**Kick-off: benchtop pick and place machine**

Our customer hires out electronics production equipment to product developers and small assemblers. They need a benchtop surface-mount pick and place machine for short runs. Units travel between sites, meet a new operator every few weeks, and must be checked and repaired quickly between hires. We plan 300 a year at a middle price: cost matters, but a unit out of service costs the customer more.

What it must do:

- Place at least 3,500 parts an hour, from 0402 chips to packages 18 mm square, 5 mm high and 10 g, within 0.05 mm.
- Take boards up to 450 mm wide and 350 mm deep, 1 to 2 mm thick, loaded by hand.
- Hold at least 30 of the customer's 8 mm pneumatic feeders, at 16 mm pitch. Each has a 4 mm front pin and a 6 mm rear pin 114 mm behind it. The rear seat is 35 mm lower, the air port is 59 mm behind the front pin, and a latch hooks on at the rear.
- Also pick from one JEDEC tray, 135.9 mm wide.

Where it works:

- Indoors on an ordinary bench, within 1,350 mm wide, 1,100 mm deep and 650 mm high. This includes all motion while it runs, but not the monitor, plugs and hoses.
- No more than 150 kg without the monitor.
- 220 V single phase, 500 W, and shop air at 6 bar.
- 10,000 running hours before major bearings need replacing.

Safety and service:

- An emergency stop at the front brings motion to rest within 100 mm and removes drive power within 0.5 s.
- All control electronics can be reached from one side, with the machine standing on its bench.
- The placement head can be exchanged with hand tools in under an hour.

Layout, processes and suppliers are open.

---

**How many nozzles does 3,500 an hour take?**

I start with the rate, because it sets the head. I assume 6 m/s² on both axes and 0.7 m/s, the most that the emergency stop allows. A 250 mm trip between feeders and board then takes 0.25/0.7 + 0.7/6 = 0.47 s. Each visit to a feeder or the board needs about 0.11 s of vertical motion and 0.04 s of dwell.

One nozzle spends 0.95 s on two trips, 0.4 s at a camera and 0.3 s on two visits. That is 1.65 s a part, or 2,180 an hour. Two nozzles reach about 3,110. Four take 0.95 + 0.4 + 1.2 + 1.1 s for trips, cameras, visits and short moves, so 3.65 s for four parts and about 3,940 an hour. I choose four.

The same budget settles the cameras. One upward camera would need three more stops of about 0.24 s, and the cycle would pass the 4.11 s that the target allows. Four small cameras therefore stand at the nozzle pitch and see all four parts at once. A fifth, with a larger lens, is for fine packages, and a sixth rides on the head to find the board's marks.

**Move the head, leave the board still**

The board could ride on a moving table, but parts already standing in wet paste would then feel every acceleration. I keep board, tray and feeders still and move the head on a gantry.

Thirty-eight feeder places span 592 mm between outer centres. For every nozzle to reach every feeder, X needs that plus the 84 mm between outer nozzles, or 676 mm. I give it 726 mm. Y travels 575 mm, from the front of the board to the feeders.

The gantry's rails are 954 mm apart, on two raised walls. A solid 50 x 115 mm wall would weigh about 11.5 kg. A hollow 6063 section with 12 mm flanges and 5 mm webs weighs about 4.4 kg, which saves 14 kg a machine. At 300 machines I need some 440 m of profile a year, enough for an extrusion die. Only the rail's seat, the dowel slot and the holes are machined.

The beam is 6061, 60 x 30 mm, laid flat. I estimate the head at 5 kg, so at 6 m/s² it pushes with 30 N. The beam bows 30 × 954³ / (48 × 69,000 × 540,000) = 0.015 mm, and its own mass adds about 0.01 mm. On edge it would bow four times as much. Lying flat costs about 0.1 mm of sag under the head, which the sprung nozzle tips absorb.

**One motor for two Y belts**

The whole gantry and head come to about 18 kg, so 6 m/s² asks 108 N plus friction. Two Y motors would do it, but if one lost step the beam would rack. I use one closed-loop 2.2 N m stepper and a 12 mm cross shaft that drives a 15 mm belt on each side. A 20:30 belt reduction raises the stall force at the 24-tooth pulleys from 192 to 288 N. I count on 130 N at speed and limit the peak to 250 N, so each long belt sees 125 N.

The shaft twists. With 65 N on the far belt, that side lags by about 0.055 mm while accelerating, and recovers as the force drops. I accept this and let the head settle before it places.

X moves only the head, 30 N plus friction, so the same motor drives its belt directly with 95 N available. With 4,000 counts a turn, one count is 0.012 mm in Y and 0.018 mm in X.

**Four nozzles at 28 mm pitch**

An 18 mm part is 25.5 mm across its corners, so a 28 mm pitch lets neighbours turn freely. A 42 mm lift motor doesn't fit that pitch; four side by side would need about 170 mm. I use two, 56 mm apart. Each turns a rocker that presses one slider down when it swings one way and its partner when it swings the other. The price is that the two nozzles of a pair can't go down together.

Coil springs return the sliders with 6.2 to 10.3 N, so a power cut lifts the nozzles and no brake is needed. The spring's worst torque on the rocker is about 8.5 N × 18 mm = 0.15 N m, against 0.21 N m at running speed.

A 20 mm hollow-shaft motor turns each nozzle directly, with vacuum through its shaft. The large nozzle's 3.2 mm bore holds 8.0 mm² × 0.085 MPa = 0.68 N. A 10 g part weighs 0.1 N, and I estimate 0.34 N for it in a fast move. Smaller bores serve smaller parts.

**Holding boards, trays and feeders**

The board lies on 1.5 mm ledges between a fixed rear bar and a jaw that slides on 8 mm rods. A lead screw would need many turns for each new board. Here the operator pushes the jaw up, friction from two ball plungers holds it, and springs press the board with 5 to 7 N. The jaw opens to 437 mm and the bars are 516 mm long.

Raised tips stand 15 mm above the top of the bars. A 5 mm part therefore passes over another on a 2 mm board with 4.6 mm to spare.

The deck is 12 mm aluminium plate, faced and drilled so that walls, clamp and cameras share one datum. It rests on seven pads with peelable shims, so the welded frame needn't be flat. The feeders' front pins enter the deck. Their rear pins, air ports and latches meet a 30 mm plate hung below it.

**Built at 300 a year, opened between hires**

The volume doesn't pay for moulds or casting tools. Covers and base are laser-cut, bent and powder-coated steel, so their shapes are flat panels and straight bends. Blocks, plates and bars are milled 6061 with plain faces and drilled holes. Nozzle holders are turned brass. Rails, motors, belts, valves, cameras, supplies and PC are bought.

Electronics under a lift-off deck would mean dismantling the machine, so supplies, drives, PC and motion board sit on a drawer that pulls out 420 mm to the rear. Its leads into the base, except the mains cord, roll in a loop between two combs. Two drag chains carry leads and one 6 mm air tube to the head, where four valves feed four ejectors.

I build drawer, deck and head separately. The drawer goes into the base first, then the deck. Rails, belts and covers follow, then the gantry, squared in the slots for its belt blocks, the tested head, and last the chains and head cover. Notches in the sliders let a key reach the four M5 screws that hold the head.

Every site has another bench, and on fixed feet the machine would rock where one dips. It stands on four M8 levelling feet, which screw out by 10 mm. A nylon patch on each thread keeps the foot where it is set.

**Against the memo**

- Rate: about 3,940 an hour by my time budget, at the 0.7 m/s that the stop needs; to be tested.
- Placement within 0.05 mm: to be tested. The counts are fine enough, but belts, settling and the open-loop nozzle motors decide it.
- Parts and 10 g payload: size and height met by the clearances above. The grip in a fast move is to be tested, and 10 g needs the large nozzle. Nozzles are changed by hand.
- Boards: met, 516 x 437 mm. Sag of thin boards is to be tested.
- Feeders: met, 38 places at 16 mm. Rear pins sit 114 mm and ports 59 mm behind the front pins, the rear seat 12 + 23 = 35 mm lower. The latch groove must be tried with one of the customer's feeders.
- Tray: met by the two left nozzles over its full width. The right-hand one misses the outer 33 mm, so the software must assign picks by each nozzle's reach. The heaviest parts need the large nozzle, which is drawn in the right-hand holder. For a tray of these the operator plugs it into one of the two left holders, as each nozzle fits each holder.
- Space: met without feeders, about 1,187 mm wide and 573 mm high, or 583 mm with the feet screwed out. Depth is 950 mm from the stop button to the head cover, which overhangs the base by 88 mm at the rear end of travel. Loaded feeders aren't in the model. They may stand out 238 mm behind the base before the depth passes 1,100 mm; I have to ask the customer how long they are with reels.
- Mass: to be weighed with the hood named below. My budget without it is 119 kg; the pieces add up nearer 131 kg.
- Power: to be tested. The supplies can deliver 350 + 150 W, so near full load on both their losses would take the plug past 500 W. The motion program must therefore keep their output under 425 W by gentler acceleration: at the 85 % efficiency that I assume, that is 500 W at the plug. This may cost rate; lower current limits in the drives would weaken the stop's braking too.
- Air: the regulator and the head's elbow take 10 bar, against 6. Whether four ejectors at once keep their vacuum through one 6 mm tube is to be tested.
- Life: I estimate 520 N on the most loaded shaft bearing. A 5.4 kN bearing at 583 rpm, or 0.7 m/s, then gives (5,400/520)³ × 10⁶ / (583 × 60) = 32,000 h; to be tested. The rail carriages, idlers and motor bearings still need such a sum.
- Stop: braking from 1 m/s in 70 mm takes 7.1 m/s², or 128 N with friction helping. With both axes at full speed the path is 99 mm, so any delay in the relay would miss the 100 mm unless they brake harder. My 130 N doesn't allow that, so I limit the top speed to 0.7 m/s: 0.7² × 99 = 49 mm leaves 51 mm, or 0.05 s, for the delay. A delayed relay drops the drive supply after 0.3 s. That leaves 0.2 s for the contactors to open and the supply's capacitors to drain, which I still have to work out; if it takes longer, the contactors must sit on the 48 V side. To be tested.
- Electronics from one side: met. Supplies, drives, PC and motion board slide out at the rear. The board that drives the nozzles sits under the head's cover, so the cover has a lid above it, over an opening of 104 x 74 mm. With the head run back, the board's middle is 804 - 743 = 61 mm inside the base's rear edge, within reach from the rear. The nozzles' air tubes cross the opening and are pushed aside. It lies over the front 44 mm of the 68 mm board, so the rear plugs are reached under its edge. The board's four screws lie outside it: to change the board, the head's cover comes off.
- Head exchange within an hour: to be timed, as are checks and repairs between hires.
- Price: not costed.

Three needs are still missed: guarding, a transport lock and lifting points. The machine is open, so its guarding needs a risk assessment. Before release it must get a hood that opens front and rear, with interlock switches in the stop circuit, within the 19 kg and 67 mm of height still free. The assessment has to settle which gaps the hood may leave and whether it must stay locked until motion ends. The gantry has no transport lock and must be strapped. It could trap a hand when the machine is tilted, so both axes need a locking pin before release. I have to work out where gantry and head park, what shocks the pins must bear on the road, and how the drives stay off while they are in. The model has neither the hood nor the pins. Nor has it lifting points, which some 131 kg needs; the frame must get them.

design.py (build123d, millimetres) builds the pieces and their assembly, and ends with product, the parts list, where each made piece names the folder of its shop programs. Its other words: bodies: what moves as one, the first standing still; joins: how the copies of a body hold; joints: a tree, each at 0 in the pose drawn; stops: copies that meet at the end of a range; couples: gears, screws, belts and cables; followers: pushed along until they touch; springs: their two ends; cables: drawn only; order: each copy with the way it comes from, and how far; show: about six seconds of the product at work; beside: lies by the product; slings: cloth or cord fast to two bodies; yearly: how many are made in a year; spec: the ratings, loads, sizes and flows of such a product; drives: what moves each axis; tools: tool points with their payload; tolerances: datums, sizes and fits that matter, by piece. Part 1 of 5:

FILE: design.py
"""Benchtop SMT pick and place machine with four nozzles."""
import math
from collections import Counter

from build123d import *

# x runs to the right from the middle of the base, y to the rear from the front of the side covers, z up from the bench.
RIGHT, LEFT, REAR, FRONT, UP, DOWN = (1, 0, 0), (-1, 0, 0), (0, 1, 0), (0, -1, 0), (0, 0, 1), (0, 0, -1)
SIDES = (-1, 1)

# ISO metric screws
PITCH = {2: 0.4, 3: 0.5, 4: 0.7, 5: 0.8, 6: 1, 8: 1.25, 12: 1.75}
TAP_DRILL = {2: 1.6, 3: 2.5, 4: 3.3, 5: 4.2, 6: 5, 8: 6.8, 12: 10.2}
CLEAR = {2: 2.4, 3: 3.4, 4: 4.5, 5: 5.5, 6: 6.6, 8: 9}
COUNTERBORE = {3: 6.5, 4: 8, 5: 9.5, 6: 11, 8: 16}
SINK = {3: 3.5, 4: 4.5, 5: 5.5, 6: 6.5, 8: 8.5}
CAP_HEAD = {2: 3.8, 3: 5.5, 4: 7, 5: 8.5, 6: 10, 8: 13}
BUTTON_HEAD = {3: (5.7, 1.65, 2), 4: (7.6, 2.2, 2.5), 5: (9.5, 2.75, 3), 8: (14, 4.4, 5)}  # across, high, key
CAP_KEY = {2: 1.5, 3: 2.5, 4: 3, 5: 4, 6: 5, 8: 6}
NUT = {3: (5.5, 2.4, 4), 4: (7, 3.2, 5), 5: (8, 4.7, 6.2)}  # across flats, high, and high with the nylon ring
CLINCH_HOLE, STANDOFF_HOLE, STANDOFF_L = 5.4, 4.2, 10  # self-clinching nut M4 and standoff M3
COVER_HOLE = 5.5  # for an M4 screw, with room for a welded cover's error
G18, G18_DRILL, G18_PITCH = 9.73, 8.8, 0.907  # pipe thread G1/8
LEAD_IN = 0.5  # chamfer at the mouth of a fit
EDGE_BREAK = 0.2  # on cut edges that a hand or a cable meets

# Base shell
SHELL_T, SHELL_R, CREASE_R = 1.5, 1.5, 6
HALF_WIDTH, HALF_FLOOR, BASE_REAR = 592.5, 555, 804
FLOOR_Z, CREASE_Z, BASE_TOP = 16, 115, 190
FLOOR_TOP = FLOOR_Z + SHELL_T
FLOOR_Y, CREASE_Y, BROW_Y, LIP_Y, LAP = 5, -36, -6, 26, 20
FRONT_LINE = [(FLOOR_Y + LAP, FLOOR_TOP), (FLOOR_Y, FLOOR_TOP), (CREASE_Y, CREASE_Z), (BROW_Y, BASE_TOP), (LIP_Y, BASE_TOP)]
BROW_LEAN = math.atan2(BROW_Y - CREASE_Y, BASE_TOP - CREASE_Z)
BROW_OUT = (0, -math.cos(BROW_LEAN), math.sin(BROW_LEAN))
BUTTON_Z, BUTTON_HOLE = 162, 22.3  # IEC 60947-5-1 panel hole
STOP_AT, START_AT = [(x, CREASE_Y + (BUTTON_Z - CREASE_Z) * math.tan(BROW_LEAN), BUTTON_Z) for x in (484, 546)]
PORT_Z, INLET_X, AIR_X = 72, -455, 450  # on the rear panel
EARTH_STUDS, EARTH_WASHER_T, EARTH_LUG_T = [(-520, z) for z in (62, 84, 40)], 0.5, 0.8  # one each for the inlet, the drawer and the deck
INLET_HOLES, AIR_HOLES, AIR_KNOB_Z, AIR_INLET_Z = 40, 68, 10, -18
TROUGH_WAY = (-536, 650, 42, 60)  # cable way under the chain trough: x, y, wide, long
BELT_WAY_X, BELT_WAY_Y = -536, 722  # notch for the Y motor's belt

# Welded frame and feet
TUBE, TUBE_WALL, PAD_T, POST_FOOT = 40, 3, 10, 56
DECK_PAD, DECK_PAD_T, SHIM_T = 30, 12, 2  # a laminated shim on each pad is peeled until the deck lies flat within 0.1
FRAME_X, POST_Y, CROSS_Y = 467, (60, 690), (60, 540)
FEET = [(s * FRAME_X, y) for s in SIDES for y in POST_Y]
FOOT_D, FOOT_BASE_H, FOOT_TOP, FOOT_FLATS = 50, 6, 38, 13  # levelling feet M8, drawn screwed home against the floor; they screw out by 10

# Deck; the gantry stands about the line x = MID, and sizes named _U are measured out from that line
MID, DECK_TOP, DECK_T, DECK_U, DECK_FRONT, DECK_REAR = 44, 193, 12, 526, 27, 801.5
DECK_Z = DECK_TOP - DECK_T
TUBE_Z = DECK_Z - SHIM_T - DECK_PAD_T - TUBE / 2
POST_L = TUBE_Z - TUBE / 2 - FLOOR_TOP - PAD_T
DECK_SCREWS = [(-316, CROSS_Y[0]), (400, CROSS_Y[0]), (-250, CROSS_Y[1]), (103, CROSS_Y[1]), (400, CROSS_Y[1]), (-FRAME_X, POST_Y[1]), (FRAME_X, POST_Y[1])]

# Feeder bank: 38 places for 8 mm pneumatic feeders; each stands on two pins, with its pick window over the front one, and hooks into the latch groove
BANK_X, BANK_HALF, BANK_Y, FEEDERS, FEEDER_PITCH = 34, 352, 668, 38, 16
FEEDER_X = [(k - (FEEDERS - 1) / 2) * FEEDER_PITCH for k in range(FEEDERS)]
HANGER_W, HANGER_H, HANGER_L, HANGER_Y, HANGER_HOLES = 20, 23, 123, 730, 60  # the hangers also shut the well's sides
HANGER_DOWEL_Y, HANGER_DOWEL_L = -45, 40  # one dowel runs through deck, hanger and plate
HANGER_X = BANK_HALF + HANGER_W / 2 + 2
BANK_T, BANK_L, BANK_NOTCH_Z, LATCH_GROOVE = 30, 124, 140, (8, 5, 6)  # the groove: wide, deep, and the lip over it
FRONT_PIN_D, FRONT_PIN_Y, REAR_PIN_D, REAR_PIN_Y = 4.03, BANK_Y - 7, 6.1, 45
AIR_PORT_Y, AIR_PORT_D, PORT_SEAT_D, PORT_SEAT_DEPTH = -10, 4.2, 7.9, 1.15  # an O-ring 5 x 1.5 in each mouth, squeezed by 23 %
BANK_Z = DECK_Z - HANGER_H - BANK_T
WELL_SCREWS = [(x, -BANK_L / 2, BANK_T / 2) for x in (-330, -110, 110, 330)]
ISLAND_HOLES = [(x, AIR_PORT_Y + s * 24) for x in range(-288, 289, 64) for s in SIDES]  # a pair to every four ports
EYE_Y, EYE_X, EYE_HOLES, EYE_BLOCK_H = 730, BANK_HALF + 28, 25, 26  # light barrier, 3 over the seated feeders
EYE_WAY_X, EYE_WAY_Y = BANK_HALF + 42, 775
DECK_EARTH = (-300, 640)  # under the deck

# Walls, Y rails and covers
COVER_T, COVER_TOP, SKIRT_U, COVER_U, TROUGH_X = 1.2, 328, 442, 544, -588
WALL_W, WALL_TOP, WALL_REAR, WALL_FLANGE, WALL_WEB = 50, 306, 766.5, 12, 5  # hollow section; its top is the rail's seat
SHOULDER_H = 2  # each size 20 rail is pushed against a milled shoulder
WALL_H = WALL_TOP - DECK_TOP
WALL_U = SKIRT_U + COVER_T + WALL_W / 2
WALL_SCREWS_Y, WALL_DOWELS_Y, DOWEL_SEAT, DOWEL_GRIP = (60, 220, 380, 540, 700), (140, 620), 6.03, 0.03
BAND_Z, SKIRT_STEP_Y = 290, 115
LEFT_FOOT_SCREWS, RIGHT_FOOT_SCREWS = [[(x, y) for y in (200, 560)] for x in (MID - COVER_U - 13, MID + COVER_U - 9.5)]  # of the covers
SKIRT_SCREWS = [(55, 252), (67, 210), (125, 300), (453, 300), (740, 300)]
PANEL_SCREWS = [(125, 280), (453, 280), (740, 280)]
RAIL_20 = dict(w=20, h=17.5, waist=14.6, pitch=60, hole=6, head=9.5, sink=8.5, top=30, gap=4.6, wide=44, long=92.2, steel=65.2, along=50, across=32, m=5, deep=6)
RAIL_20_SHORT = RAIL_20 | dict(long=77.5, steel=50.5, along=36)  # the Y blocks: all their screws lie ahead of the beam
RAIL_9 = dict(w=9, h=6.5, waist=7.4, pitch=20, hole=3.5, head=6, sink=3.5, top=10, gap=2, wide=20, long=39.9, steel=29.9, along=16, across=15, m=3, deep=3)
RAIL_CAP_H = 2.5
RAIL_U, Y_RAIL_L, Y_RAIL_Y, Y_BLOCK_Y = 477, 660, 415, 616
Y_RANGE, X_RANGE, Z_STROKE = (-488, 87), (-243, 483), 19  # 575 and 726 of travel: each nozzle reaches each feeder
FRONT_BUFFER, REAR_BUFFER, X_BUFFER = (46, 30, 26, 20, 5), (44, 16, 20, 24, 3), (24, 28, 24, 13, 5)  # wide, long, high, between the screws, under their heads
FRONT_BUFFER_Y, REAR_BUFFER_Z, X_BUFFER_Z, Y_HOME_Y = 70, 317, 17.5, 789

# Y drive: belts of 3 mm pitch, 15 wide; HTD 3M along the rails (125 N at the peak), 3GT from the motor (200 N of the 300 that it bears)
BELT_PITCH, BELT_W, BELT_BACK, BELT_LAND, BELT_TIP = 3, 15, 0.85, 0.35, 1.5
MAIN_TEETH, BIG_TEETH, SMALL_TEETH, SHORT_BELT_TEETH = 24, 30, 20, 140
MAIN_R = MAIN_TEETH * BELT_PITCH / math.tau
HUB_L, PULLEY_FLANGE, PULLEY_FACE = 7.5, 1.2, 16.5
HUB_TO_BELT = HUB_L + PULLEY_FLANGE + PULLEY_FACE / 2
SHAFT_D, SHAFT_Y, SHAFT_Z, SHAFT_FLAT = 12, 784, 305, 5.5
BELT_U, SHORT_BELT_U, Y_IDLER_Y, IDLER_L = 522, 554, 34, 23
SHAFT_ENDS = (-SHORT_BELT_U - 17, BELT_U + 17)
SHAFT_BLOCK_TOP, SHAFT_BLOCK_W, SHAFT_BLOCK_L, SHAFT_BLOCK_HOLES, SHAFT_BLOCK_DOWELS = 325, 68, 35, 24, 52
BEARING_D, BEARING_W, BEARING_SEAT, BEARING_RING, SPACER_L = 28, 8, 27.98, 17, 1  # 6001, pressed in; the pulleys stand close to them, hubs outward
SHAFT_BLOCK_U = BELT_U - PULLEY_FACE / 2 - PULLEY_FLANGE - SPACER_L - SHAFT_BLOCK_W / 2
Y_IDLER_T = BELT_U - IDLER_L / 2 - WALL_U - WALL_W / 2
Y_IDLER_SCREWS = [(62, 299), (62, 283)]
MOTOR_W, MOTOR_L, MOTOR_HOLES, MOTOR_PILOT, MOTOR_SHAFT_L, MOTOR_FLANGE = 57, 122, 47.14, 38.1, 30, 5  # NEMA 23 face
Y_MOTOR_Y, Y_BRACKET_T, Y_BRACKET_W, Y_BRACKET_TOP, Y_STAND_OFF = 770, 6, 62, 267, 23  # the motor hangs from the left shaft block
Y_MOTOR_X = MID - SHAFT_BLOCK_U - SHAFT_BLOCK_W / 2 - Y_STAND_OFF
Y_BRACKET_SCREWS, JACK_Y, JACK_GAP, JACK_ROOF = [(778, 215), (778, 255)], 769, 10, 8  # all three are reached from the trough
BIG_R, SMALL_R = BIG_TEETH * BELT_PITCH / math.tau, SMALL_TEETH * BELT_PITCH / math.tau
SHORT_RUN = (SHORT_BELT_TEETH - (BIG_TEETH + SMALL_TEETH) / 2) * BELT_PITCH / 2
SHORT_SPAN = SHORT_RUN - (BIG_R - SMALL_R) ** 2 / (2 * SHORT_RUN)
Y_MOTOR_Z = SHAFT_Z - math.sqrt(SHORT_SPAN**2 - (SHAFT_Y - Y_MOTOR_Y) ** 2)
CLAMP_L, CLAMP_W, CLAMP_T, Y_CLAMP_Y, GROOVE_W, GROOVE_H = 68, 26, 6, 628, 1.9, 1.3
CLAMP_HOLES, CLAMP_TAPS, CLAMP_SINK = (56, 20.6), (36, 20.6), 5.5  # the head's screws pass through the clamp; those of a Y belt block go into it
LEG_W, LEG_SCREW_Y, LEG_SCREW_SPAN, PHASE_SLOT = 30, -28, 13, 4  # a Y belt block hangs in two slots, longer than a tooth, in which the gantry is squared

# Gantry; its pieces are measured from the middle of the beam's lower front edge
BEAM_Y, BEAM_W, BEAM_H, BEAM_U, CARRIAGE_T = 648, 60, 30, 544, 10
BEAM_Z = WALL_TOP + RAIL_20["top"] + CARRIAGE_T
GANTRY = Pos(MID, BEAM_Y, BEAM_Z)
CARRIAGE_U, CARRIAGE_Y = (453, 546.8), (-56, 62)
BEAM_SCREWS = [(u, y) for u in (464, 535) for y in (24, 50)]
BEAM_DOWEL, MOUNT_SCREWS = (500, 37), [(482, 42), (518, 42)]
X_RAIL_L, X_PULLEY_U, X_BELT_Y, X_BELT_Z = 832, 492, -10, 51.5
MOUNT_TOP, MOUNT_T, X_IDLER_T = 73, 6, 10
CAP_Y, CAP_TOP, CAP_R, CAP_SCREWS_Y = (-58, 64), 75, 10, (-33, 37)
LEG_H = BEAM_Z - CARRIAGE_T - SHAFT_Z - MAIN_R - BELT_BACK
SWITCH_HOLES, SWITCH_REACH, X_HOME_U = 10, 22, -340  # flat proximity switch
TRAY_U, TRAY_W, TRAY_Z, TRAY_PITCH, TRAY_SCREWS, TRAY_SCREW_Z = 444, 61, 10, 30, (-400, -200, 0, 200, 400), 24

# Drag chains: wide, high, radius of the middle line, upper run, lower run, wide inside
X_CHAIN, Y_CHAIN = (50, 26, 63, 298, 158, 37), (65, 28, 71, 280, 280, 50)
X_CHAIN_AT, Y_CHAIN_AT = (248, 739, 432), (-544.5, 320, 390)
CHAIN_WALL, CHAIN_END, CHAIN_HOLES = 4, 12, 24  # cross bars and end brackets
SHELF_Y, SHELF_SCREWS_Y, TROUGH_SCREWS = (30, 715), (80, 380, 690), [(120, 250), (620, 250)]
SHELF_TOP, SHELF_SCREW_X = Y_CHAIN_AT[2] - Y_CHAIN[2] - Y_CHAIN[1] / 2, -568
GUARD_X, GUARD_Y, GUARD_STEP_Y, GUARD_SCREWS = (-585.5, -501.5), (692, 801.5), 714, [(x, 702) for x in (-552, -514)]  # over the Y motor's belt
LEFT_PANEL_NUTS = [(SHELF_SCREW_X, y) for y in SHELF_SCREWS_Y] + LEFT_FOOT_SCREWS
LIFT_T, LIFT_SCREWS = 2, [(32, 52), (50, 52)]

# Head; its pieces are measured from the middle of the head plate's rear face, at the foot of the spring bar
REGISTER = 1  # depth of the channels that locate the head on its block, and the Z rails on the head
HEAD_X, HEAD_Y, HEAD_Z = -76, BEAM_Y - RAIL_20["top"] + REGISTER, 300
HEAD = Pos(HEAD_X, HEAD_Y, HEAD_Z)
HEAD_HALF, PLATE_T, PLATE_TOP, BAR_T = 60, 9, 210, 8
NOZZLE_PITCH, NOZZLE_Y = 28, -36
NOZZLE_X = [(k - 1.5) * NOZZLE_PITCH for k in range(4)]
X_RAIL_Z, HEAD_BELT_Z = BEAM_Z + BEAM_H / 2 - HEAD_Z, BEAM_Z + X_BELT_Z - HEAD_Z
X_SPACER_T = BEAM_Y - HEAD_Y + X_BELT_Y - MAIN_R - BELT_BACK
Z_RAIL_L, Z_RAIL_Z, Z_BLOCK_Z = 60, 95, 104
SLIDER_W, SLIDER_T, SLIDER_FOOT_Z, SLIDER_FOOT_T, LUG_T, SPOT_FACE = 24, 7, -16, 4, 6, 1.5
RIB_W, RIB_H, RIB_Z, SLIDER_LIP, SLIDER_NOTCH_D, SLIDER_PAD_T = 8, 5.5, (40, 122), 1.5, 11, 2
Z_RAIL_Y = REGISTER - PLATE_T
SLIDER_Y, LUG_Y = Z_RAIL_Y - RAIL_9["top"], -PLATE_T - 0.5
LUG_Z = Z_RAIL_Z - Z_RAIL_L / 2 - SLIDER_PAD_T - LUG_T
SPRING_Y, SPRING_D, SPRING_WIRE, SPRING_COILS, SPRING_FREE = -13, 9, 0.7, 20, 78  # 6.2 N with the slider up, 10.3 N with it down
SPRING_L = LUG_Z - BAR_T
GUIDE_D, GUIDE_STEM, GUIDE_STOP, GUIDE_TIP = 7, 4, SPRING_L - Z_STROKE, SPRING_L + LUG_T / 2
ROCKER_Z, ROCKER_ARM, ROCKER_T, ROCKER_VANE, ROLLER_D, ROLLER_W = 150, 21, 8, 24, 10, 4
ROCKER_X = (-NOZZLE_PITCH, NOZZLE_PITCH)
ROCKER_SWING = round(math.degrees(math.asin(Z_STROKE / ROCKER_ARM)) - 0.05, 1)
Z_MOTOR_HOLES, C_MOTOR_HOLES, C_MOTOR_SEAT, C_MOTOR_L = 31, 16, 15.03, 38  # NEMA 17 and NEMA 8 faces
Z_HOME_Z = ROCKER_Z + ROCKER_VANE + 1
HOLDER_D, HOLDER_L, HOLDER_Z, BALL_Z, BAND_D, HOLDER_SCREW_Z = 12, 23, -44, 4, 10, 18
NOZZLE_L, SHANK_D, SHANK_SEAT, SPINDLE_D, HOLDER_BORE, BAND_W = 17, 6, 9, 5, 2, 5
# The nozzle set, by the tip's outside and bore; each fits each holder. At -85 kPa they hold 0.011, 0.067, 0.19 and 0.68 N:
# 0402 chips, larger chips and SOTs, small ICs, and parts to 20 x 20 and 10 g, which ask 0.34 N in a rated move.
NOZZLES, TIP_STROKE = {"Fine nozzle": (0.7, 0.4), "Nozzle": (1.5, 1), "Medium nozzle": (3.5, 1.7), "Large nozzle": (5, 3.2)}, 4
SPINDLE_Z, SEAL_D, SEAL_DEPTH = 12, 4.2, 0.8  # the spindle stands on a shoulder, and squeezes the O-ring by 20 %
BALL_D, BALL_X, BALL_HOLE, BALL_HOLE_END = 3, 3.8, 3.1, 2.9  # the drill's point stops short, so that its lip keeps the ball in
HEAD_SHELF_Z, HEAD_SHELF_T, HEAD_SHELF_L = 174, 8, 145
MANIFOLD_Y, MANIFOLD_H, EJECTOR_Y, GALLERY_Y, VALVE_SCREWS_Y = (54, 118), 22, 82, 98, (72, 108)
MANIFOLD_Z, GAUGE_PORT, VACUUM_SWITCH_L = HEAD_SHELF_Z - MANIFOLD_H / 2, (0, 8, 40), 14
HEAD_BOARD, HEAD_BOARD_Y, BOARD_T = (114, 68, 106, 60), 37, 1.6  # long, wide, and the same between the screws
HEAD_PLUGS = {"supply": (-NOZZLE_PITCH, 28), "vacuum": (16, 2.5), **{f"valve {k + 1}": (10 * k - 8, 28) for k in range(4)}, **{f"nozzle {k + 1}": (x, -28) for k, x in enumerate(NOZZLE_X)},
              **{f"{use} {k + 1}": (x, y) for k, x in enumerate(ROCKER_X) for use, y in (("home", -28), ("z", 8))}}
EYEPIECE_X, EYEPIECE_Y, EYEPIECE_Z, EYEPIECE_D = -NOZZLE_PITCH, 18, 22, 20  # fiducial camera
HOOD_T = 1
HOOD_LINE = [(-58, -3), (-78, 184), (-54, 270), (65, 270), (75, 249), (122, 248), (129, 264), (186, 264), (168, 218)]
HOOD_RADII = [1, 16, 1, 1, 1, 1, 1]
HOOD_REAR = [(127, 114), (3, 114), (3, -3)]
HOOD_SCREWS = [(-4, 25), (-4, 132), (62, MANIFOLD_Z), (110, MANIFOLD_Z)]
HOOD_NOTCH = (86, 211)  # the chain enters the right side here
LID_Y, LID_Z, LID_WAY, LID_SIZE, LID_HOLES = 10, HOOD_LINE[2][1], (104, 74), (112, 100), (80, 90)  # over the head board

# Board clamp, tray bars and handle
CLAMP_X, ROD_D, ROD_Z, ROD_L, SUPPORT_Y = 103, 8, 209, 508, 69
ROD_X = [s * 164 + t * 28 for s in SIDES for t in SIDES]
BAR_L, BAR_W, BAR_TOP, FIXED_Y, FIXED_SCREWS = 516, 20, 224, 560, (-230, 0, 230)
LEDGE_W, LEDGE_H, JAW_Y, JAW_H = 1.5, 1.6, 397, 21
RUNNER_L, RUNNER_W, RUNNER_H, JAW_SCREWS, BUSH_D, BUSH_L = 446, 27, 24, (-164, 164), 15, 24  # linear ball bushes 8 x 15 x 24
BUSH_SEAT = BUSH_D + 0.03
JAW_STROKE, SHOULDER_D, JAW_SPRING_SEAT = 3, 8, 12  # the jaw is sprung, and presses the board with 5 to 7 N
PLUNGER_GAP = 0.3  # from a ball plunger's nose to its rod, so that the ball presses with 52 N
JAW_SPRING_D, JAW_SPRING_WIRE, JAW_SPRING_COILS, JAW_SPRING_FREE, JAW_SPRING_L = 11, 0.7, 7, 23, JAW_SPRING_SEAT + JAW_STROKE
SUPPORT_W, SUPPORT_T, SUPPORT_BASE, SUPPORT_POST, SUPPORT_H, SUPPORT_HOLES, SUPPORT_SLIT = 49, 14, 8, 18, 31, 36, 1.5
TRAY_BAR_X, TRAY_BAR_Y, TRAY_BAR, TRAY_BAR_SCREWS, JEDEC_W = -242, 358, (22, 396, 28), (-170, 0, 170), 135.9  # JEDEC tray on the ledges
TRAY_LEDGE_W, TRAY_LEDGE_H, TRAY_PLAY, TRAY_STOP_Y = 7, 2, 0.5, 192
TRAY_BAR_OFFSET = (JEDEC_W + TRAY_PLAY + TRAY_BAR[0]) / 2 - TRAY_LEDGE_W
HANDLE_X, HANDLE_Y, HANDLE_Z, HANDLE_HALF, HANDLE_REACH, HANDLE_D = 107, 68, 205, 68, 30, 6
HANDLE_LEG, HANDLE_END, HANDLE_R, POST_D, POST_H, POST_BEVEL = HANDLE_HALF - 16.5, HANDLE_HALF + 2.7, 9, 14, 19, 1.5
HANDLE_DROOP = math.degrees(math.asin((HANDLE_Z - DECK_TOP - HANDLE_D / 2) / HANDLE_REACH))

# Upward cameras
HOUSING_H, RING_AT, RING_W, RING_BOARD, RING_HOLES, RING_Z = 23, (-198, 618), 72, (56, 30), 43, 8
STRIP_AT, STRIP_SIZE, STRIP_SHIFT, STRIP_BOARD, STRIP_HOLES, STRIP_Z, WINDOW = (HEAD_X, 626), (182, 48), 9, (130, 36), 118, 14, 20
GLASS, RING_BEVEL, RING_PLUG, PLUG_HOLE = (134, 42, 2), 4, (0, 23), 10
RING_SCREWS = [(s * (RING_W / 2 - 6), t * (RING_W / 2 - 6)) for s in SIDES for t in SIDES]
STRIP_SCREWS = [(STRIP_SHIFT + STRIP_SIZE[0] / 2 - 6, t * 16) for t in SIDES] + [(STRIP_SHIFT - STRIP_SIZE[0] / 2 + 6, t * 16) for t in SIDES]
BIN_AT, BIN_SIZE, BIN_SCREWS = (100, 626), (122, 48), 80
CAMERA_POSTS, CAMERA_POST_L, CAMERA_PLATE_T = [(x, y) for x in (-242, -8) for y in (592, 652)], 60, 3
CAMERA_Z = DECK_Z - CAMERA_POST_L
CAMERAS = [(HEAD_X + x, STRIP_AT[1]) for x in NOZZLE_X]
CAMERA_HOLES = 18

# Electrics on a drawer that pulls out to the rear
DRAWER_T, DRAWER_HALF, DRAWER_FRONT, DOOR_HALF, DOOR_Z, OPENING_HALF, OPENING_TOP = 2, 398, 120, 424, (38, 124), 402, 114
RUNWAY_W, RUNWAY_H, RUNWAY_L, RUNWAY_X, KEEPER_Y, DRAWER_TRAVEL = 20, 8, 670, (-382, 0, 382), 580, 420  # pulled so far, all its units lie in the open
DRAWER_Z = FLOOR_TOP + RUNWAY_H
DRAWER_TOP, DOOR_FACE = DRAWER_Z + DRAWER_T, BASE_REAR + DRAWER_T
DOOR_SCREWS = [(s * 413, z) for s in SIDES for z in (52, 104)]
FAN_X, FAN_HOLES, DRAWER_EARTH, CLIP_AT, FLOOR_CLIP_AT = 235, 71.5, (-260, 550), (-339, 350), (-414, 620)
GRIPS_AT, GRIP_HOLES, GRIP_H, GRIP_D = [(-335, 90), (335, 90)], 96, 30, 8
PC_SIZE, PC_WINDOW, PC_SOCKET_Z, VIDEO_X = (200, 130, 50), (170, 32), 29, -60  # the PC's sockets look out through the door
SUPPLY_48, SUPPLY_24, PC_AT, SAFETY_AT, TERMINAL_AT, MOTION_AT = (-260, 450), (0, 450), (60, BASE_REAR - 2.5 - PC_SIZE[1] / 2), (160, 450), (-330, 550), (10, 600)
DRIVES_AT, CONTACTORS_AT = [(-310, 650), (-170, 650)], [(265, 450), (335, 450)]
SUPPLY_48_HOLES, SUPPLY_24_HOLES, PC_HOLES, DRIVE_HOLES, RELAY_HOLES, TERMINAL_HOLES = (150, 50), (78, 0), (212, 90), (112, 0), (56, 0), (60, 0)
COMB_X, COMB_Y, LANES, LANE_PITCH, COMB_H, COMB_LEAD_H, COMB_HOLES, LOOP_Y = -97, 350, 20, 14, 20, 15, 300, 290  # the leads' service loop, between a comb on the frame and one on the drawer
MOTION_BOARD = (150, 100, 140, 90)
MOTION_PLUGS = {"y drive": (-52, 42), "x drive": (-30, 42), "y home": (-11, 42), "x home": (3, 42), "beam in": (17, 42), "beam out": (30, 42), "ring": (42, 42), "strip": (54, 42),
                "supply": (-54, -42), "switched": (-36, -42), "head": (-18, -42), "feeders": (0, -42), "fan": (16, -42), "pc": (32, -42), "stop": (64, 2)}
MONITOR_AT = (746, 52)


def at(point, up=UP, along=None):
    """A place whose z points up and whose x points along."""
    return Plane(origin=point, x_dir=along, z_dir=up).location


def grid(centre, spans, z=0):
    """The corners of a rectangle, or the two ends of a line."""
    return sorted({(centre[0] + s * spans[0] / 2, centre[1] + t * spans[1] / 2, z) for s in SIDES for t in SIDES})


def level(points, z):
    return [(p[0], p[1], z) for p in points]


def block(x0, x1, y0, y1, z0, z1, mode=Mode.ADD):
    with Locations(((x0 + x1) / 2, (y0 + y1) / 2, (z0 + z1) / 2)):
        Box(abs(x1 - x0), abs(y1 - y0), abs(z1 - z0), mode=mode)


def pins(points, way, d, length, mode=Mode.ADD):
    with Locations(*[at(p, way) for p in points]):
        Cylinder(d / 2, length, align=(Align.CENTER, Align.CENTER, Align.MIN), mode=mode)


def holes(points, way, d, depth):
    pins(points, way, d, depth, Mode.SUBTRACT)


def tapped(points, way, m, depth):
    """Blind threads, with the tap drill three pitches deeper."""
    holes(points, way, m, depth)
    holes(points, way, TAP_DRILL[m], depth + 3 * PITCH[m])


def counterbored(points, way, m, depth, sink=None):
    holes(points, way, CLEAR[m], depth)
    holes(points, way, COUNTERBORE[m], sink or SINK[m])


def lead_ins(points, way, d):
    with Locations(*[at(p, way) for p in points]):
        Cone(d / 2 + LEAD_IN, d / 2, LEAD_IN, align=(Align.CENTER, Align.CENTER, Align.MIN), mode=Mode.SUBTRACT)


def seats(points, way, d, depth, through=False):
    """Holes for a fit, with a lead-in at the mouth, or at both."""
    holes(points, way, d, depth)
    lead_ins(points, way, d)
    if through:
        lead_ins([Vector(p) + Vector(way) * depth for p in points], -Vector(way), d)


def hexagon(flats, z, height, mode=Mode.ADD):
    with BuildSketch(Plane.XY.offset(z)) as outline:
        RegularPolygon(flats / 2, 6, major_radius=False)
    extrude(outline.sketch, amount=height, mode=mode)


def turned(points):
    """A profile of (radius, z) turned about z."""
    with BuildSketch(Plane.XZ) as profile:
        Polygon(*points, align=None)
    revolve(profile.sketch, Axis.Z)


def beside(points, distance):
    """The line that runs at a distance to the right of the points."""
    ways = [(Vector(b) - Vector(a)).normalized() for a, b in zip(points, points[1:])]
    normals = [Vector(w.Y, -w.X) for w in ways]
    pairs = zip([normals[0], *normals], [*normals, normals[-1]])
    return [Vector(p) + (a + b) * (distance / (1 + a.dot(b))) for p, (a, b) in zip(points, pairs)]


def bent(points, t, radii):
    """The section of a bent sheet that lies to the right of the points; radii are inside."""
    near, far = [Vector(p) for p in points], beside(points, t)
    radii = radii if isinstance(radii, list) else [radii] * (len(points) - 2)
    with BuildSketch() as section:
        Polygon(*[(p.X, p.Y) for p in near + far[::-1]], align=None)
        for k, r in enumerate(radii, 1):
            turns_right = (near[k] - near[k - 1]).cross(near[k + 1] - near[k]).Z < 0
            for corner, radius in ((far[k], r), (near[k], r + t)) if turns_right else ((near[k], r), (far[k], r + t)):
                fillet(section.vertices().sort_by_distance(corner)[0], radius)
    return section.sketch


def break_edges(sheet, t, edge, above=-math.inf):
    """Sheet too large for the tumbler is deburred on both faces, all but its screw holes. With an edge of 0 it stays as the laser cuts it."""
    skins = sheet.faces().filter_by(lambda face: all(abs(side.length - t) > 0.01 for side in face.edges()))
    rims = [rim for rim, count in Counter(side for face in skins for side in face.edges()).items() if count == 1 and rim.center().Z > above]
    if edge:
        chamfer([rim for rim in rims if not (rim.is_closed and rim.geom_type == GeomType.CIRCLE and 2 * rim.radius < COUNTERBORE[6])], edge)


def sheet_plane(y=0):
    """x and z as a sketch's two axes, at that y."""
    return Plane.XZ.offset(-y)


# ---------------------------------------------------------------- base
def shell_outline():
    with BuildSketch() as outline:
        Polygon(*[(s * x, z) for s, way in ((1, 1), (-1, -1)) for x, z in [(HALF_FLOOR, FLOOR_TOP), (HALF_WIDTH, CREASE_Z), (HALF_WIDTH, BASE_TOP)][::way]], align=None)
    return outline.sketch


def make_floor(edge=EDGE_BREAK):
    with BuildPart() as floor:
        block(-HALF_FLOOR + 1, HALF_FLOOR - 1, FLOOR_Y + 1, BASE_REAR, 0, SHELL_T)
        holes(level(FEET, 0), UP, 10, SHELL_T)
        holes(level([FLOOR_CLIP_AT], 0), UP, CLINCH_HOLE, SHELL_T)
        with BuildSketch(), Locations((0, 70)), GridLocations(14, 1, 24, 1):  # air inlet
            SlotOverall(50, 5, rotation=90)
        extrude(amount=SHELL_T, mode=Mode.SUBTRACT)
        break_edges(floor, SHELL_T, edge)
    return floor.part


def make_front_panel(edge=EDGE_BREAK):
    chin = Vector(0, FLOOR_Y - CREASE_Y, FLOOR_TOP - CREASE_Z)
    with BuildPart() as panel:
        extrude(Plane.YZ * bent(FRONT_LINE, SHELL_T, [SHELL_R, CREASE_R, SHELL_R]), amount=HALF_WIDTH, both=True)
        with BuildSketch(Plane((0, CREASE_Y, CREASE_Z), x_dir=RIGHT, z_dir=Vector(RIGHT).cross(chin))):  # the chin narrows with the sides
            for s in SIDES:
                Polygon(*[(s * x, v) for x, v in ((HALF_WIDTH, 3.5), (600, 3.5), (600, 150), (HALF_FLOOR + 1, 150), (HALF_FLOOR + 1, chin.length - 2.5))[::s]], align=None)
        extrude(amount=30, both=True, mode=Mode.SUBTRACT)
        holes([Vector(p) + BROW_OUT for p in (STOP_AT, START_AT)], -Vector(BROW_OUT), BUTTON_HOLE, 4)
        break_edges(panel, SHELL_T, edge, above=CREASE_Z - LAP)
        if edge:  # and the chin's two ends; the lap lies inside, on the floor
            chamfer(panel.edges().filter_by(lambda rim: FLOOR_TOP + LAP < rim.center().Z < CREASE_Z - LAP), edge)
    return panel.part


def cable_way(z, more=0):
    with BuildSketch(Plane.XY.offset(z)) as way, Locations(TROUGH_WAY[:2]):
        RectangleRounded(TROUGH_WAY[2] + 2 * more, TROUGH_WAY[3] + 2 * more, 8 + more)
    return way.sketch


def side_panel(side):
    edge = DECK_U + side * MID + 1
    line = [(edge, BASE_TOP), (HALF_WIDTH, BASE_TOP), (HALF_WIDTH, CREASE_Z), (HALF_FLOOR, FLOOR_TOP), (HALF_FLOOR - LAP, FLOOR_TOP)]
    inner = [(p.X, p.Y) for p in beside(FRONT_LINE, SHELL_T)]
    rear, gap, slope = BASE_REAR - SHELL_T, 3.6, Vector(HALF_WIDTH - HALF_FLOOR, 0, CREASE_Z - FLOOR_TOP)
    with BuildPart() as panel:
        extrude(Plane.XZ * bent(line, SHELL_T, [SHELL_R, CREASE_R, SHELL_R]), amount=rear, both=True)
        with BuildSketch(Plane.YZ):  # it butts against the inside of the front panel
            high = BASE_TOP - gap
            y_low, y_high = [a[0] + (b[0] - a[0]) * (z - a[1]) / (b[1] - a[1]) for a, b, z in ((inner[1], inner[2], 0), (inner[2], inner[3], high))]
            Polygon((y_low, 0), (rear, 0), (rear, 200), (LIP_Y + 0.5, 200), (LIP_Y + 0.5, high), (y_high, high), (inner[2][0] + 0.6, inner[2][1] + 1.5),
                    (inner[2][0] + 0.6, inner[2][1] - 1.5), align=None)
        extrude(amount=600, mode=Mode.INTERSECT)
        with BuildSketch(Plane((HALF_FLOOR, FLOOR_Y + LAP + 0.5, FLOOR_TOP), x_dir=REAR, z_dir=Vector(REAR).cross(slope))), Locations((0, gap + 1)):  # clear of the front panel's lap
            Rectangle(60, 30, align=Align.MAX)
        extrude(amount=30, both=True, mode=Mode.SUBTRACT)
        if side < 0:
            mirror(about=Plane.YZ, mode=Mode.REPLACE)
            block(BELT_WAY_X, 0, BELT_WAY_Y, BASE_REAR, DECK_Z, 200, Mode.SUBTRACT)
            extrude(cable_way(BASE_TOP), amount=-SHELL_T, mode=Mode.SUBTRACT)
        holes(level(LEFT_PANEL_NUTS if side < 0 else RIGHT_FOOT_SCREWS, BASE_TOP), DOWN, CLINCH_HOLE, SHELL_T)
    return panel.part


def make_left_panel():
    return side_panel(-1)


def make_right_panel():
    return side_panel(1)


def make_rear_panel(edge=EDGE_BREAK):
    with BuildPart() as panel:
        with BuildSketch(Plane.XZ):
            add(shell_outline())
            with Locations((BANK_X, BASE_TOP)):
                RectangleRounded(2 * BANK_HALF, 2 * (BASE_TOP - BANK_NOTCH_Z), 4, mode=Mode.SUBTRACT)
            with Locations((INLET_X, PORT_Z)):  # IEC 60320 C14 inlet with switch and fuse
                RectangleRounded(27.5, 47.5, 1, mode=Mode.SUBTRACT)
            RectangleRounded(2 * OPENING_HALF, 2 * OPENING_TOP, 4, mode=Mode.SUBTRACT)  # for the drawer
            for points, d in ((grid((AIR_X, PORT_Z), (0, AIR_HOLES)) + EARTH_STUDS, CLEAR[4]), (grid((INLET_X, PORT_Z), (INLET_HOLES, 0)), CLEAR[3]), (DOOR_SCREWS, CLINCH_HOLE),
                              ([(AIR_X, PORT_Z + AIR_KNOB_Z)], 30), ([(AIR_X, PORT_Z + AIR_INLET_Z)], 16)):
                with Locations(*points):
                    Circle(d / 2, mode=Mode.SUBTRACT)
        extrude(amount=SHELL_T)
        break_edges(panel, SHELL_T, edge)
    return panel.part


def tube(length):
    with BuildPart() as bar:
        with BuildSketch():
            RectangleRounded(TUBE, TUBE, TUBE_WALL + 1)
            RectangleRounded(TUBE - 2 * TUBE_WALL, TUBE - 2 * TUBE_WALL, 1, mode=Mode.SUBTRACT)
        extrude(amount=length)
    return bar.part


def make_frame_post():
    return tube(POST_L)


def make_frame_side():
    return tube(POST_Y[1] - POST_Y[0] + TUBE)


def make_frame_cross():
    with BuildPart() as cross:
        add(tube(2 * FRAME_X - TUBE))
        holes([(0, -TUBE / 2, COMB_X + s * COMB_HOLES / 2 + FRAME_X - TUBE / 2) for s in SIDES], REAR, 4, TUBE_WALL)  # for the cable comb
    return cross.part


def plate_with_hole(w, l, t, r, d):
    with BuildPart() as plate:
        with BuildSketch():
            RectangleRounded(w, l, r)
            Circle(d / 2, mode=Mode.SUBTRACT)
        extrude(amount=t)
    return plate.part


def make_deck_pad():
    return plate_with_hole(DECK_PAD, DECK_PAD, DECK_PAD_T, 2, 8)


def make_post_foot():
    return plate_with_hole(POST_FOOT, POST_FOOT, PAD_T, 2, 8)


def make_levelling_foot():
    r = FOOT_D / 2
    with BuildPart() as foot:
        turned([(0, 0), (r, 0), (r, 3), (10, FOOT_BASE_H), (4, FOOT_BASE_H), (4, FOOT_TOP - 0.7), (3.3, FOOT_TOP), (0, FOOT_TOP)])
        hexagon(FOOT_FLATS, FOOT_BASE_H, FLOOR_Z - FOOT_BASE_H)
    return foot.part


def make_drawer_runway():
    with BuildPart() as runway:
        block(-RUNWAY_W / 2, RUNWAY_W / 2, DRAWER_FRONT, DRAWER_FRONT + RUNWAY_L, 0, RUNWAY_H)
        holes([(0, KEEPER_Y, 0)], UP, 5, RUNWAY_H)
    return runway.part


def make_drawer(edge=EDGE_BREAK):  # its rear edge is bent up as the door
    with BuildPart() as drawer:
        extrude(Plane.YZ * bent([(DRAWER_FRONT, DRAWER_TOP), (BASE_REAR, DRAWER_TOP), (BASE_REAR, DOOR_Z[1])], DRAWER_T, DRAWER_T), amount=DRAWER_HALF, both=True)
        with BuildSketch(sheet_plane(DOOR_FACE)), Locations((0, sum(DOOR_Z) / 2)):
            RectangleRounded(2 * DOOR_HALF, DOOR_Z[1] - DOOR_Z[0], 4)
        extrude(amount=DRAWER_T)
        with BuildSketch(sheet_plane(DOOR_FACE)):
            for k in range(-4, 5):
                with Locations((FAN_X, PORT_Z + 8 * k)):
                    SlotOverall(2 * math.sqrt(37**2 - (8 * k) ** 2), 5)
            for points, d in ((grid((FAN_X, PORT_Z), (FAN_HOLES, FAN_HOLES)), CLEAR[4]), (DOOR_SCREWS, COVER_HOLE), (GRIP_SCREWS, CLEAR[4])):
                with Locations(*points):
                    Circle(d / 2)
            with Locations((PC_AT[0], DRAWER_TOP + PC_SOCKET_Z)):
                RectangleRounded(*PC_WINDOW, 3)
        extrude(amount=DRAWER_T, mode=Mode.SUBTRACT)
        with BuildSketch(Plane.XY.offset(DRAWER_Z)):
            with Locations((-190, 205), (190, 205)):  # lightening
                RectangleRounded(320, 120, 20)
            with Locations(*[(x, KEEPER_Y - DRAWER_TRAVEL / 2 + 1) for x in RUNWAY_X[::2]]):  # the keeper screws hold the drawer down in these slots, and stop it at their ends
                SlotCenterToCenter(DRAWER_TRAVEL + 2, 8, rotation=90)
        extrude(amount=DRAWER_T, mode=Mode.SUBTRACT)
        for points, d in ((grid(SUPPLY_48, SUPPLY_48_HOLES), CLEAR[4]), (grid(SUPPLY_24, SUPPLY_24_HOLES), CLEAR[3]), (DRAWER_NUTS, CLINCH_HOLE), (grid(MOTION_AT, MOTION_BOARD[2:]), STANDOFF_HOLE)):
            holes(level(points, DRAWER_Z), UP, d, DRAWER_T)
        break_edges(drawer, DRAWER_T, edge)
    return drawer.part


def board(length, width, spans, d=3.2):
    with BuildPart() as blank:
        with BuildSketch():
            RectangleRounded(length, width, 2)
        extrude(amount=BOARD_T)
        holes(grid((0, 0), spans), UP, d, BOARD_T)
    return blank.part


def make_motion_board():
    return board(*MOTION_BOARD[:2], MOTION_BOARD[2:])


def make_head_board():
    return board(*HEAD_BOARD[:2], HEAD_BOARD[2:])


def make_strip_light_board():
    with BuildPart() as strip:
        add(board(*STRIP_BOARD, (STRIP_HOLES, 0)))
        with BuildSketch(), Locations(*[(x, 0) for x in NOZZLE_X]):
            RectangleRounded(WINDOW, WINDOW, 2)
        extrude(amount=BOARD_T, mode=Mode.SUBTRACT)
    return strip.part


def make_ring_light_board():
    with BuildPart() as ring:
        pins([(0, 0, 0)], UP, RING_BOARD[0], BOARD_T)
        holes([(0, 0, 0)], UP, RING_BOARD[1], BOARD_T)
        holes(grid((0, 0), (RING_HOLES, 0)), UP, 3.2, BOARD_T)
    return ring.part


# ---------------------------------------------------------------- deck and what stands on it
UNITS = [(PC_AT, PC_HOLES), (TERMINAL_AT, TERMINAL_HOLES), ((COMB_X, COMB_Y), (COMB_HOLES, 0)), *[(c, RELAY_HOLES) for c in CONTACTORS_AT], *[(c, DRIVE_HOLES) for c in DRIVES_AT + [SAFETY_AT]]]
UNIT_SCREWS = [p for centre, spans in UNITS for p in grid(centre, spans)]
DRAWER_NUTS = UNIT_SCREWS + [CLIP_AT, DRAWER_EARTH]
GRIP_SCREWS = [p for centre in GRIPS_AT for p in grid(centre, (GRIP_HOLES, 0))]
WALL_SCREWS = [(MID + s * WALL_U, y) for s in SIDES for y in WALL_SCREWS_Y]
WALL_DOWELS = [(MID + s * WALL_U, y) for s in SIDES for y in WALL_DOWELS_Y]
SHAFT_BLOCK_SCREWS, SHAFT_BLOCK_PINS = [[p for s in SIDES for p in grid((MID + s * SHAFT_BLOCK_U, SHAFT_Y), (span, 0))] for span in (SHAFT_BLOCK_HOLES, SHAFT_BLOCK_DOWELS)]
HANGER_DOWELS = grid((BANK_X, HANGER_Y + HANGER_DOWEL_Y), (2 * HANGER_X, 0))
HANGER_SCREWS = grid((BANK_X, HANGER_Y), (2 * HANGER_X, HANGER_HOLES))
EYE_SCREWS = [p for s in SIDES for p in grid((BANK_X + s * EYE_X, EYE_Y), (EYE_HOLES, 0))]
SUPPORT_SCREWS = [p for x in ROD_X for p in grid((CLAMP_X + x, SUPPORT_Y), (SUPPORT_HOLES, 0))]
BAR_SCREWS = [(CLAMP_X + x, FIXED_Y + BAR_W / 2 + 1) for x in FIXED_SCREWS]
TRAY_BAR_HOLES = [(TRAY_BAR_X + s * (TRAY_BAR_OFFSET + TRAY_LEDGE_W / 2), TRAY_BAR_Y + y) for s in SIDES for y in TRAY_BAR_SCREWS]
HOUSING_SCREWS = [(RING_AT[0] + x, RING_AT[1] + y) for x, y in RING_SCREWS] + [(STRIP_AT[0] + x, STRIP_AT[1] + y) for x, y in STRIP_SCREWS]
HANDLE_POSTS = grid((HANDLE_X, HANDLE_Y), (2 * HANDLE_HALF, 0))


def make_deck():
    with BuildPart() as deck:
        with BuildSketch() as outline:
            with Locations((MID, (DECK_FRONT + DECK_REAR) / 2)):
                RectangleRounded(2 * DECK_U, DECK_REAR - DECK_FRONT, 2)
            with Locations((BANK_X, DECK_REAR)):
                RectangleRounded(2 * BANK_HALF, 2 * (DECK_REAR - BANK_Y), 8, mode=Mode.SUBTRACT)
            with Locations(RING_AT):
                Circle(16, mode=Mode.SUBTRACT)
            with Locations(STRIP_AT):
                RectangleRounded(4 * NOZZLE_PITCH - 4, WINDOW + 4, 7, mode=Mode.SUBTRACT)
        extrude(outline.sketch, amount=DECK_T)
        counterbored(level(DECK_SCREWS, DECK_T), DOWN, 8, DECK_T)
        counterbored(level(HANGER_SCREWS, DECK_T), DOWN, 6, DECK_T)
        for points, d in (
            (WALL_SCREWS + SHAFT_BLOCK_SCREWS, CLEAR[6]), (HANDLE_POSTS, CLEAR[4]), (WALL_DOWELS + SHAFT_BLOCK_PINS, 6 - DOWEL_GRIP),
            (SUPPORT_SCREWS + BAR_SCREWS + TRAY_BAR_HOLES, 5),
            (HOUSING_SCREWS + CAMERA_POSTS + grid(BIN_AT, (BIN_SCREWS, 0)), 4), (EYE_SCREWS, 3),
            ([(BANK_X + x, FRONT_PIN_Y) for x in FEEDER_X], FRONT_PIN_D),  # the feeders' locating holes
            (grid((BANK_X, EYE_WAY_Y), (2 * EYE_WAY_X, 0)) + [(RING_AT[0] + RING_PLUG[0], RING_AT[1] + RING_PLUG[1])], PLUG_HOLE),
        ):
            holes(level(points, 0), UP, d, DECK_T)
        seats(HANGER_DOWELS, UP, DOWEL_SEAT, DECK_T)
        tapped(level([DECK_EARTH], 0), UP, 4, 6.5)
    return deck.part


def make_feeder_hanger():
    with BuildPart() as hanger:
        block(-HANGER_W / 2, HANGER_W / 2, -HANGER_L / 2, HANGER_L / 2, 0, HANGER_H)
        holes(grid((0, 0), (0, HANGER_HOLES)), UP, CLEAR[6], HANGER_H)
        seats([(0, HANGER_DOWEL_Y, HANGER_H)], DOWN, 6 - DOWEL_GRIP, HANGER_H)
    return hanger.part


def make_feeder_plate():
    ports, (wide, deep, lip) = [(x, AIR_PORT_Y) for x in FEEDER_X], LATCH_GROOVE
    with BuildPart() as plate:
        with BuildSketch():
            RectangleRounded(2 * HANGER_X + HANGER_W, BANK_L, 3)
        extrude(amount=BANK_T)
        block(-2 * HANGER_X, 2 * HANGER_X, BANK_L / 2 - deep, BANK_L / 2, BANK_T - lip - wide, BANK_T - lip, Mode.SUBTRACT)  # the feeders' latches hook in here
        tapped(grid((0, 0), (2 * HANGER_X, HANGER_HOLES), BANK_T), DOWN, 6, 18)
        seats(grid((0, HANGER_DOWEL_Y), (2 * HANGER_X, 0), BANK_T), DOWN, DOWEL_SEAT, BANK_T)
        tapped(level(ISLAND_HOLES, 0), UP, 4, 12.5)
        tapped(WELL_SCREWS, REAR, 4, 9)
        holes(level(ports, 0), UP, AIR_PORT_D, BANK_T)  # air to each feeder's piston
        holes(level(ports, 0), UP, PORT_SEAT_D, PORT_SEAT_DEPTH)
        holes(level(ports, BANK_T), DOWN, PORT_SEAT_D, PORT_SEAT_DEPTH)
        holes([(x, REAR_PIN_Y, BANK_T) for x in FEEDER_X], DOWN, REAR_PIN_D, 12)
    return plate.part


def make_feeder_well_front(edge=EDGE_BREAK):  # it shuts the electrics off from the feeders' well
    high = BANK_T + HANGER_H - 0.5
    with BuildPart() as front:
        with BuildSketch(sheet_plane(-BANK_L / 2)), Locations((0, high / 2)):
            RectangleRounded(2 * HANGER_X + HANGER_W, high, 2)
        extrude(amount=SHELL_T)
        holes(WELL_SCREWS, FRONT, CLEAR[4], SHELL_T)
        break_edges(front, SHELL_T, edge)
    return front.part


def make_sensor_block():
    with BuildPart() as foot:
        block(-23, 23, -8, 8, 0, EYE_BLOCK_H)
        holes(grid((0, 0), (EYE_HOLES, 0)), UP, CLEAR[3], EYE_BLOCK_H)
    return foot.part


def make_camera_plate():
    with BuildPart() as plate:
        with BuildSketch(), Locations(tuple(sum(v) / 4 for v in zip(*CAMERA_POSTS))):
            RectangleRounded(250, 76, 4)
        extrude(amount=CAMERA_PLATE_T)
        holes(level(CAMERA_POSTS, 0), UP, CLEAR[4], CAMERA_PLATE_T)
        holes([p for c in CAMERAS + [RING_AT] for p in grid(c, (0, CAMERA_HOLES))], UP, 3.6, CAMERA_PLATE_T)
    return plate.part

def make_ring_housing():
    well = RING_BOARD[0] + 2
    with BuildPart() as housing:
        block(-RING_W / 2, RING_W / 2, -RING_W / 2, RING_W / 2, 0, HOUSING_H)
        holes([(0, 0, RING_Z)], UP, well, HOUSING_H)
        chamfer(housing.edges().filter_by(GeomType.CIRCLE).sort_by(Axis.Z)[-1], RING_BEVEL)
        holes([(0, 0, 0)], UP, RING_BOARD[1], RING_Z)
        holes(grid((0, 0), (RING_HOLES, 0)), UP, 3, RING_Z)
        holes(level([RING_PLUG], 0), UP, PLUG_HOLE, RING_Z)
        counterbored(level(RING_SCREWS, HOUSING_H), DOWN, 4, HOUSING_H)
    return housing.part


def make_strip_housing():
    with BuildPart() as housing:
        block(STRIP_SHIFT - STRIP_SIZE[0] / 2, STRIP_SHIFT + STRIP_SIZE[0] / 2, -STRIP_SIZE[1] / 2, STRIP_SIZE[1] / 2, 0, HOUSING_H)
        for w, l, z in ((GLASS[0] + 1, GLASS[1] + 1, HOUSING_H - GLASS[2]), (STRIP_BOARD[0] + 2, STRIP_BOARD[1] + 2, STRIP_Z), (4 * NOZZLE_PITCH - 4, WINDOW + 2, 0)):
            with BuildSketch(Plane.XY.offset(z)):
                RectangleRounded(w, l, 4.5)
            extrude(amount=HOUSING_H, mode=Mode.SUBTRACT)
        tapped(grid((0, 0), (STRIP_HOLES, 0), STRIP_Z), DOWN, 3, 7)
        counterbored(level(STRIP_SCREWS, HOUSING_H), DOWN, 4, HOUSING_H)
    return housing.part


def make_reject_bin():
    with BuildPart() as dish:
        block(-BIN_SIZE[0] / 2, BIN_SIZE[0] / 2, -BIN_SIZE[1] / 2, BIN_SIZE[1] / 2, 0, HOUSING_H)
        with BuildSketch(Plane.XY.offset(4)):
            RectangleRounded(BIN_SIZE[0] - 7, BIN_SIZE[1] - 7, 7)
        extrude(amount=HOUSING_H, mode=Mode.SUBTRACT)
        holes(grid((0, 0), (BIN_SCREWS, 0)), UP, CLEAR[4], 4)
    return dish.part


def make_fixed_bar():
    high = BAR_TOP - DECK_TOP
    with BuildPart() as bar:
        block(-BAR_L / 2, BAR_L / 2, 0, BAR_W, 0, high)
        block(-BAR_L, BAR_L, 0, LEDGE_W, high - LEDGE_H, high, Mode.SUBTRACT)  # the board lies on this ledge
        counterbored([(x - CLAMP_X, y - FIXED_Y, high) for x, y in BAR_SCREWS], DOWN, 5, high)
        seats([(x, 0, ROD_Z - DECK_TOP) for x in ROD_X], REAR, ROD_D + 0.1, 11)
    return bar.part


def make_clamp_jaw():
    top = BAR_TOP - ROD_Z
    with BuildPart() as jaw:
        block(-BAR_L / 2, BAR_L / 2, 0, BAR_W, top - JAW_H, top)
        block(-BAR_L, BAR_L, BAR_W - LEDGE_W, BAR_W, top - LEDGE_H, top, Mode.SUBTRACT)
        holes([(x, 0, 0) for x in ROD_X], REAR, ROD_D + 0.3, BAR_W)
        tapped([(x, 0, 0) for x in JAW_SCREWS], REAR, 6, 13)
    return jaw.part


def make_clamp_runner():
    with BuildPart() as runner:
        block(-RUNNER_L / 2, RUNNER_L / 2, -RUNNER_W, 0, -RUNNER_H / 2, RUNNER_H / 2)
        seats([(x, 0, 0) for x in ROD_X[1:3]], FRONT, BUSH_SEAT, RUNNER_W, through=True)
        holes([(x, 0, 0) for x in ROD_X[::3]], FRONT, ROD_D + 0.2, RUNNER_W)
        holes([(x, 0, 0) for x in JAW_SCREWS], FRONT, SHOULDER_D + 0.3, RUNNER_W)
        holes([(x, 0, 0) for x in JAW_SCREWS], FRONT, JAW_SPRING_D + 0.5, JAW_SPRING_SEAT)
        for s in SIDES:  # ball plungers press the outer rods against their holes, and hold the runner with 25 N or more
            tapped([(s * RUNNER_L / 2, -RUNNER_W / 2, 0)], (-s, 0, 0), 12, RUNNER_L / 2 - ROD_X[3] + 7)
    return runner.part


def coil(outside, wire, length):
    with BuildPart() as spring:
        turned([(outside / 2 - wire, 0), (outside / 2, 0), (outside / 2, length), (outside / 2 - wire, length)])
    return spring.part


def make_jaw_spring():
    return coil(JAW_SPRING_D, JAW_SPRING_WIRE, JAW_SPRING_L)


def support_outline():
    with BuildSketch(Plane.XZ) as outline:
        Rectangle(SUPPORT_W, SUPPORT_BASE, align=(Align.CENTER, Align.MIN))
        Rectangle(SUPPORT_POST, SUPPORT_H, align=(Align.CENTER, Align.MIN))
        fillet([v for v in outline.vertices() if abs(abs(v.X) - SUPPORT_POST / 2) + abs(v.Y - SUPPORT_BASE) < 0.1], 3.5)
    return outline.sketch


def make_rod_support():
    axis, screw, outline = ROD_Z - DECK_TOP, SUPPORT_H - 5, support_outline()
    with BuildPart() as support:
        extrude(outline, amount=SUPPORT_T / 2, both=True)
        seats([(0, -SUPPORT_T / 2, axis)], REAR, ROD_D, SUPPORT_T, through=True)
        block(-SUPPORT_SLIT / 2, SUPPORT_SLIT / 2, -SUPPORT_T, SUPPORT_T, axis, SUPPORT_H, Mode.SUBTRACT)
        holes(grid((0, 0), (SUPPORT_HOLES, 0)), UP, CLEAR[5], SUPPORT_BASE)
        holes([(SUPPORT_POST / 2, 0, screw)], LEFT, 3, SUPPORT_POST)
        counterbored([(SUPPORT_POST / 2, 0, screw)], LEFT, 3, SUPPORT_POST / 2)
    return support.part


def make_tray_bar():
    w, l, h = TRAY_BAR
    with BuildPart() as bar:
        block(-w / 2, w / 2, -l / 2, l / 2, 0, h)
        block(-w / 2, TRAY_LEDGE_W - w / 2, -l, l, h - TRAY_LEDGE_H, h, Mode.SUBTRACT)
        counterbored([(TRAY_LEDGE_W / 2, y, h) for y in TRAY_BAR_SCREWS], DOWN, 5, h)
        for s in SIDES:  # both ends alike, as one bar serves left and right; the tray is pushed back against a screw's head on the ledge
            tapped([((TRAY_LEDGE_W - w) / 2, s * TRAY_STOP_Y, h - TRAY_LEDGE_H)], DOWN, 3, 7)
            tapped([(5, s * l / 2, h - 7)], (0, -s, 0), 4, 8)
    return bar.part


def make_handle_post():
    with BuildPart() as post:
        pins([(0, 0, 0)], UP, POST_D, POST_H)
        chamfer(post.edges().sort_by(Axis.Z)[-1], POST_BEVEL)
        holes([(-POST_D / 2, 0, HANDLE_Z - DECK_TOP)], RIGHT, HANDLE_D + 0.2, 10)
        tapped([(0, 0, 0)], UP, 4, 5)
    return post.part


def make_handle():
    leg, end = HANDLE_LEG, HANDLE_END
    with BuildPart() as handle:
        with BuildLine() as path:
            FilletPolyline((-end, 0), (-leg, 0), (-leg, -HANDLE_REACH), (leg, -HANDLE_REACH), (leg, 0), (end, 0), radius=HANDLE_R)
        with BuildSketch(Plane.YZ.offset(-end)):
            Circle(HANDLE_D / 2)
        sweep(path=path.line)
    return handle.part


# ---------------------------------------------------------------- walls, covers and Y drive
def rail_holes(size, length):
    count = int((length - 14) // size["pitch"]) + 1
    return [(k - (count - 1) / 2) * size["pitch"] for k in range(count)]


def wall_section(extra=0):
    with BuildSketch() as section:
        Rectangle(WALL_W, WALL_H + SHOULDER_H + extra, align=(Align.CENTER, Align.MIN))
        with Locations((0, WALL_H / 2)):
            RectangleRounded(WALL_W - 2 * WALL_WEB, WALL_H - 2 * WALL_FLANGE, 2, mode=Mode.SUBTRACT)
    return section.sketch
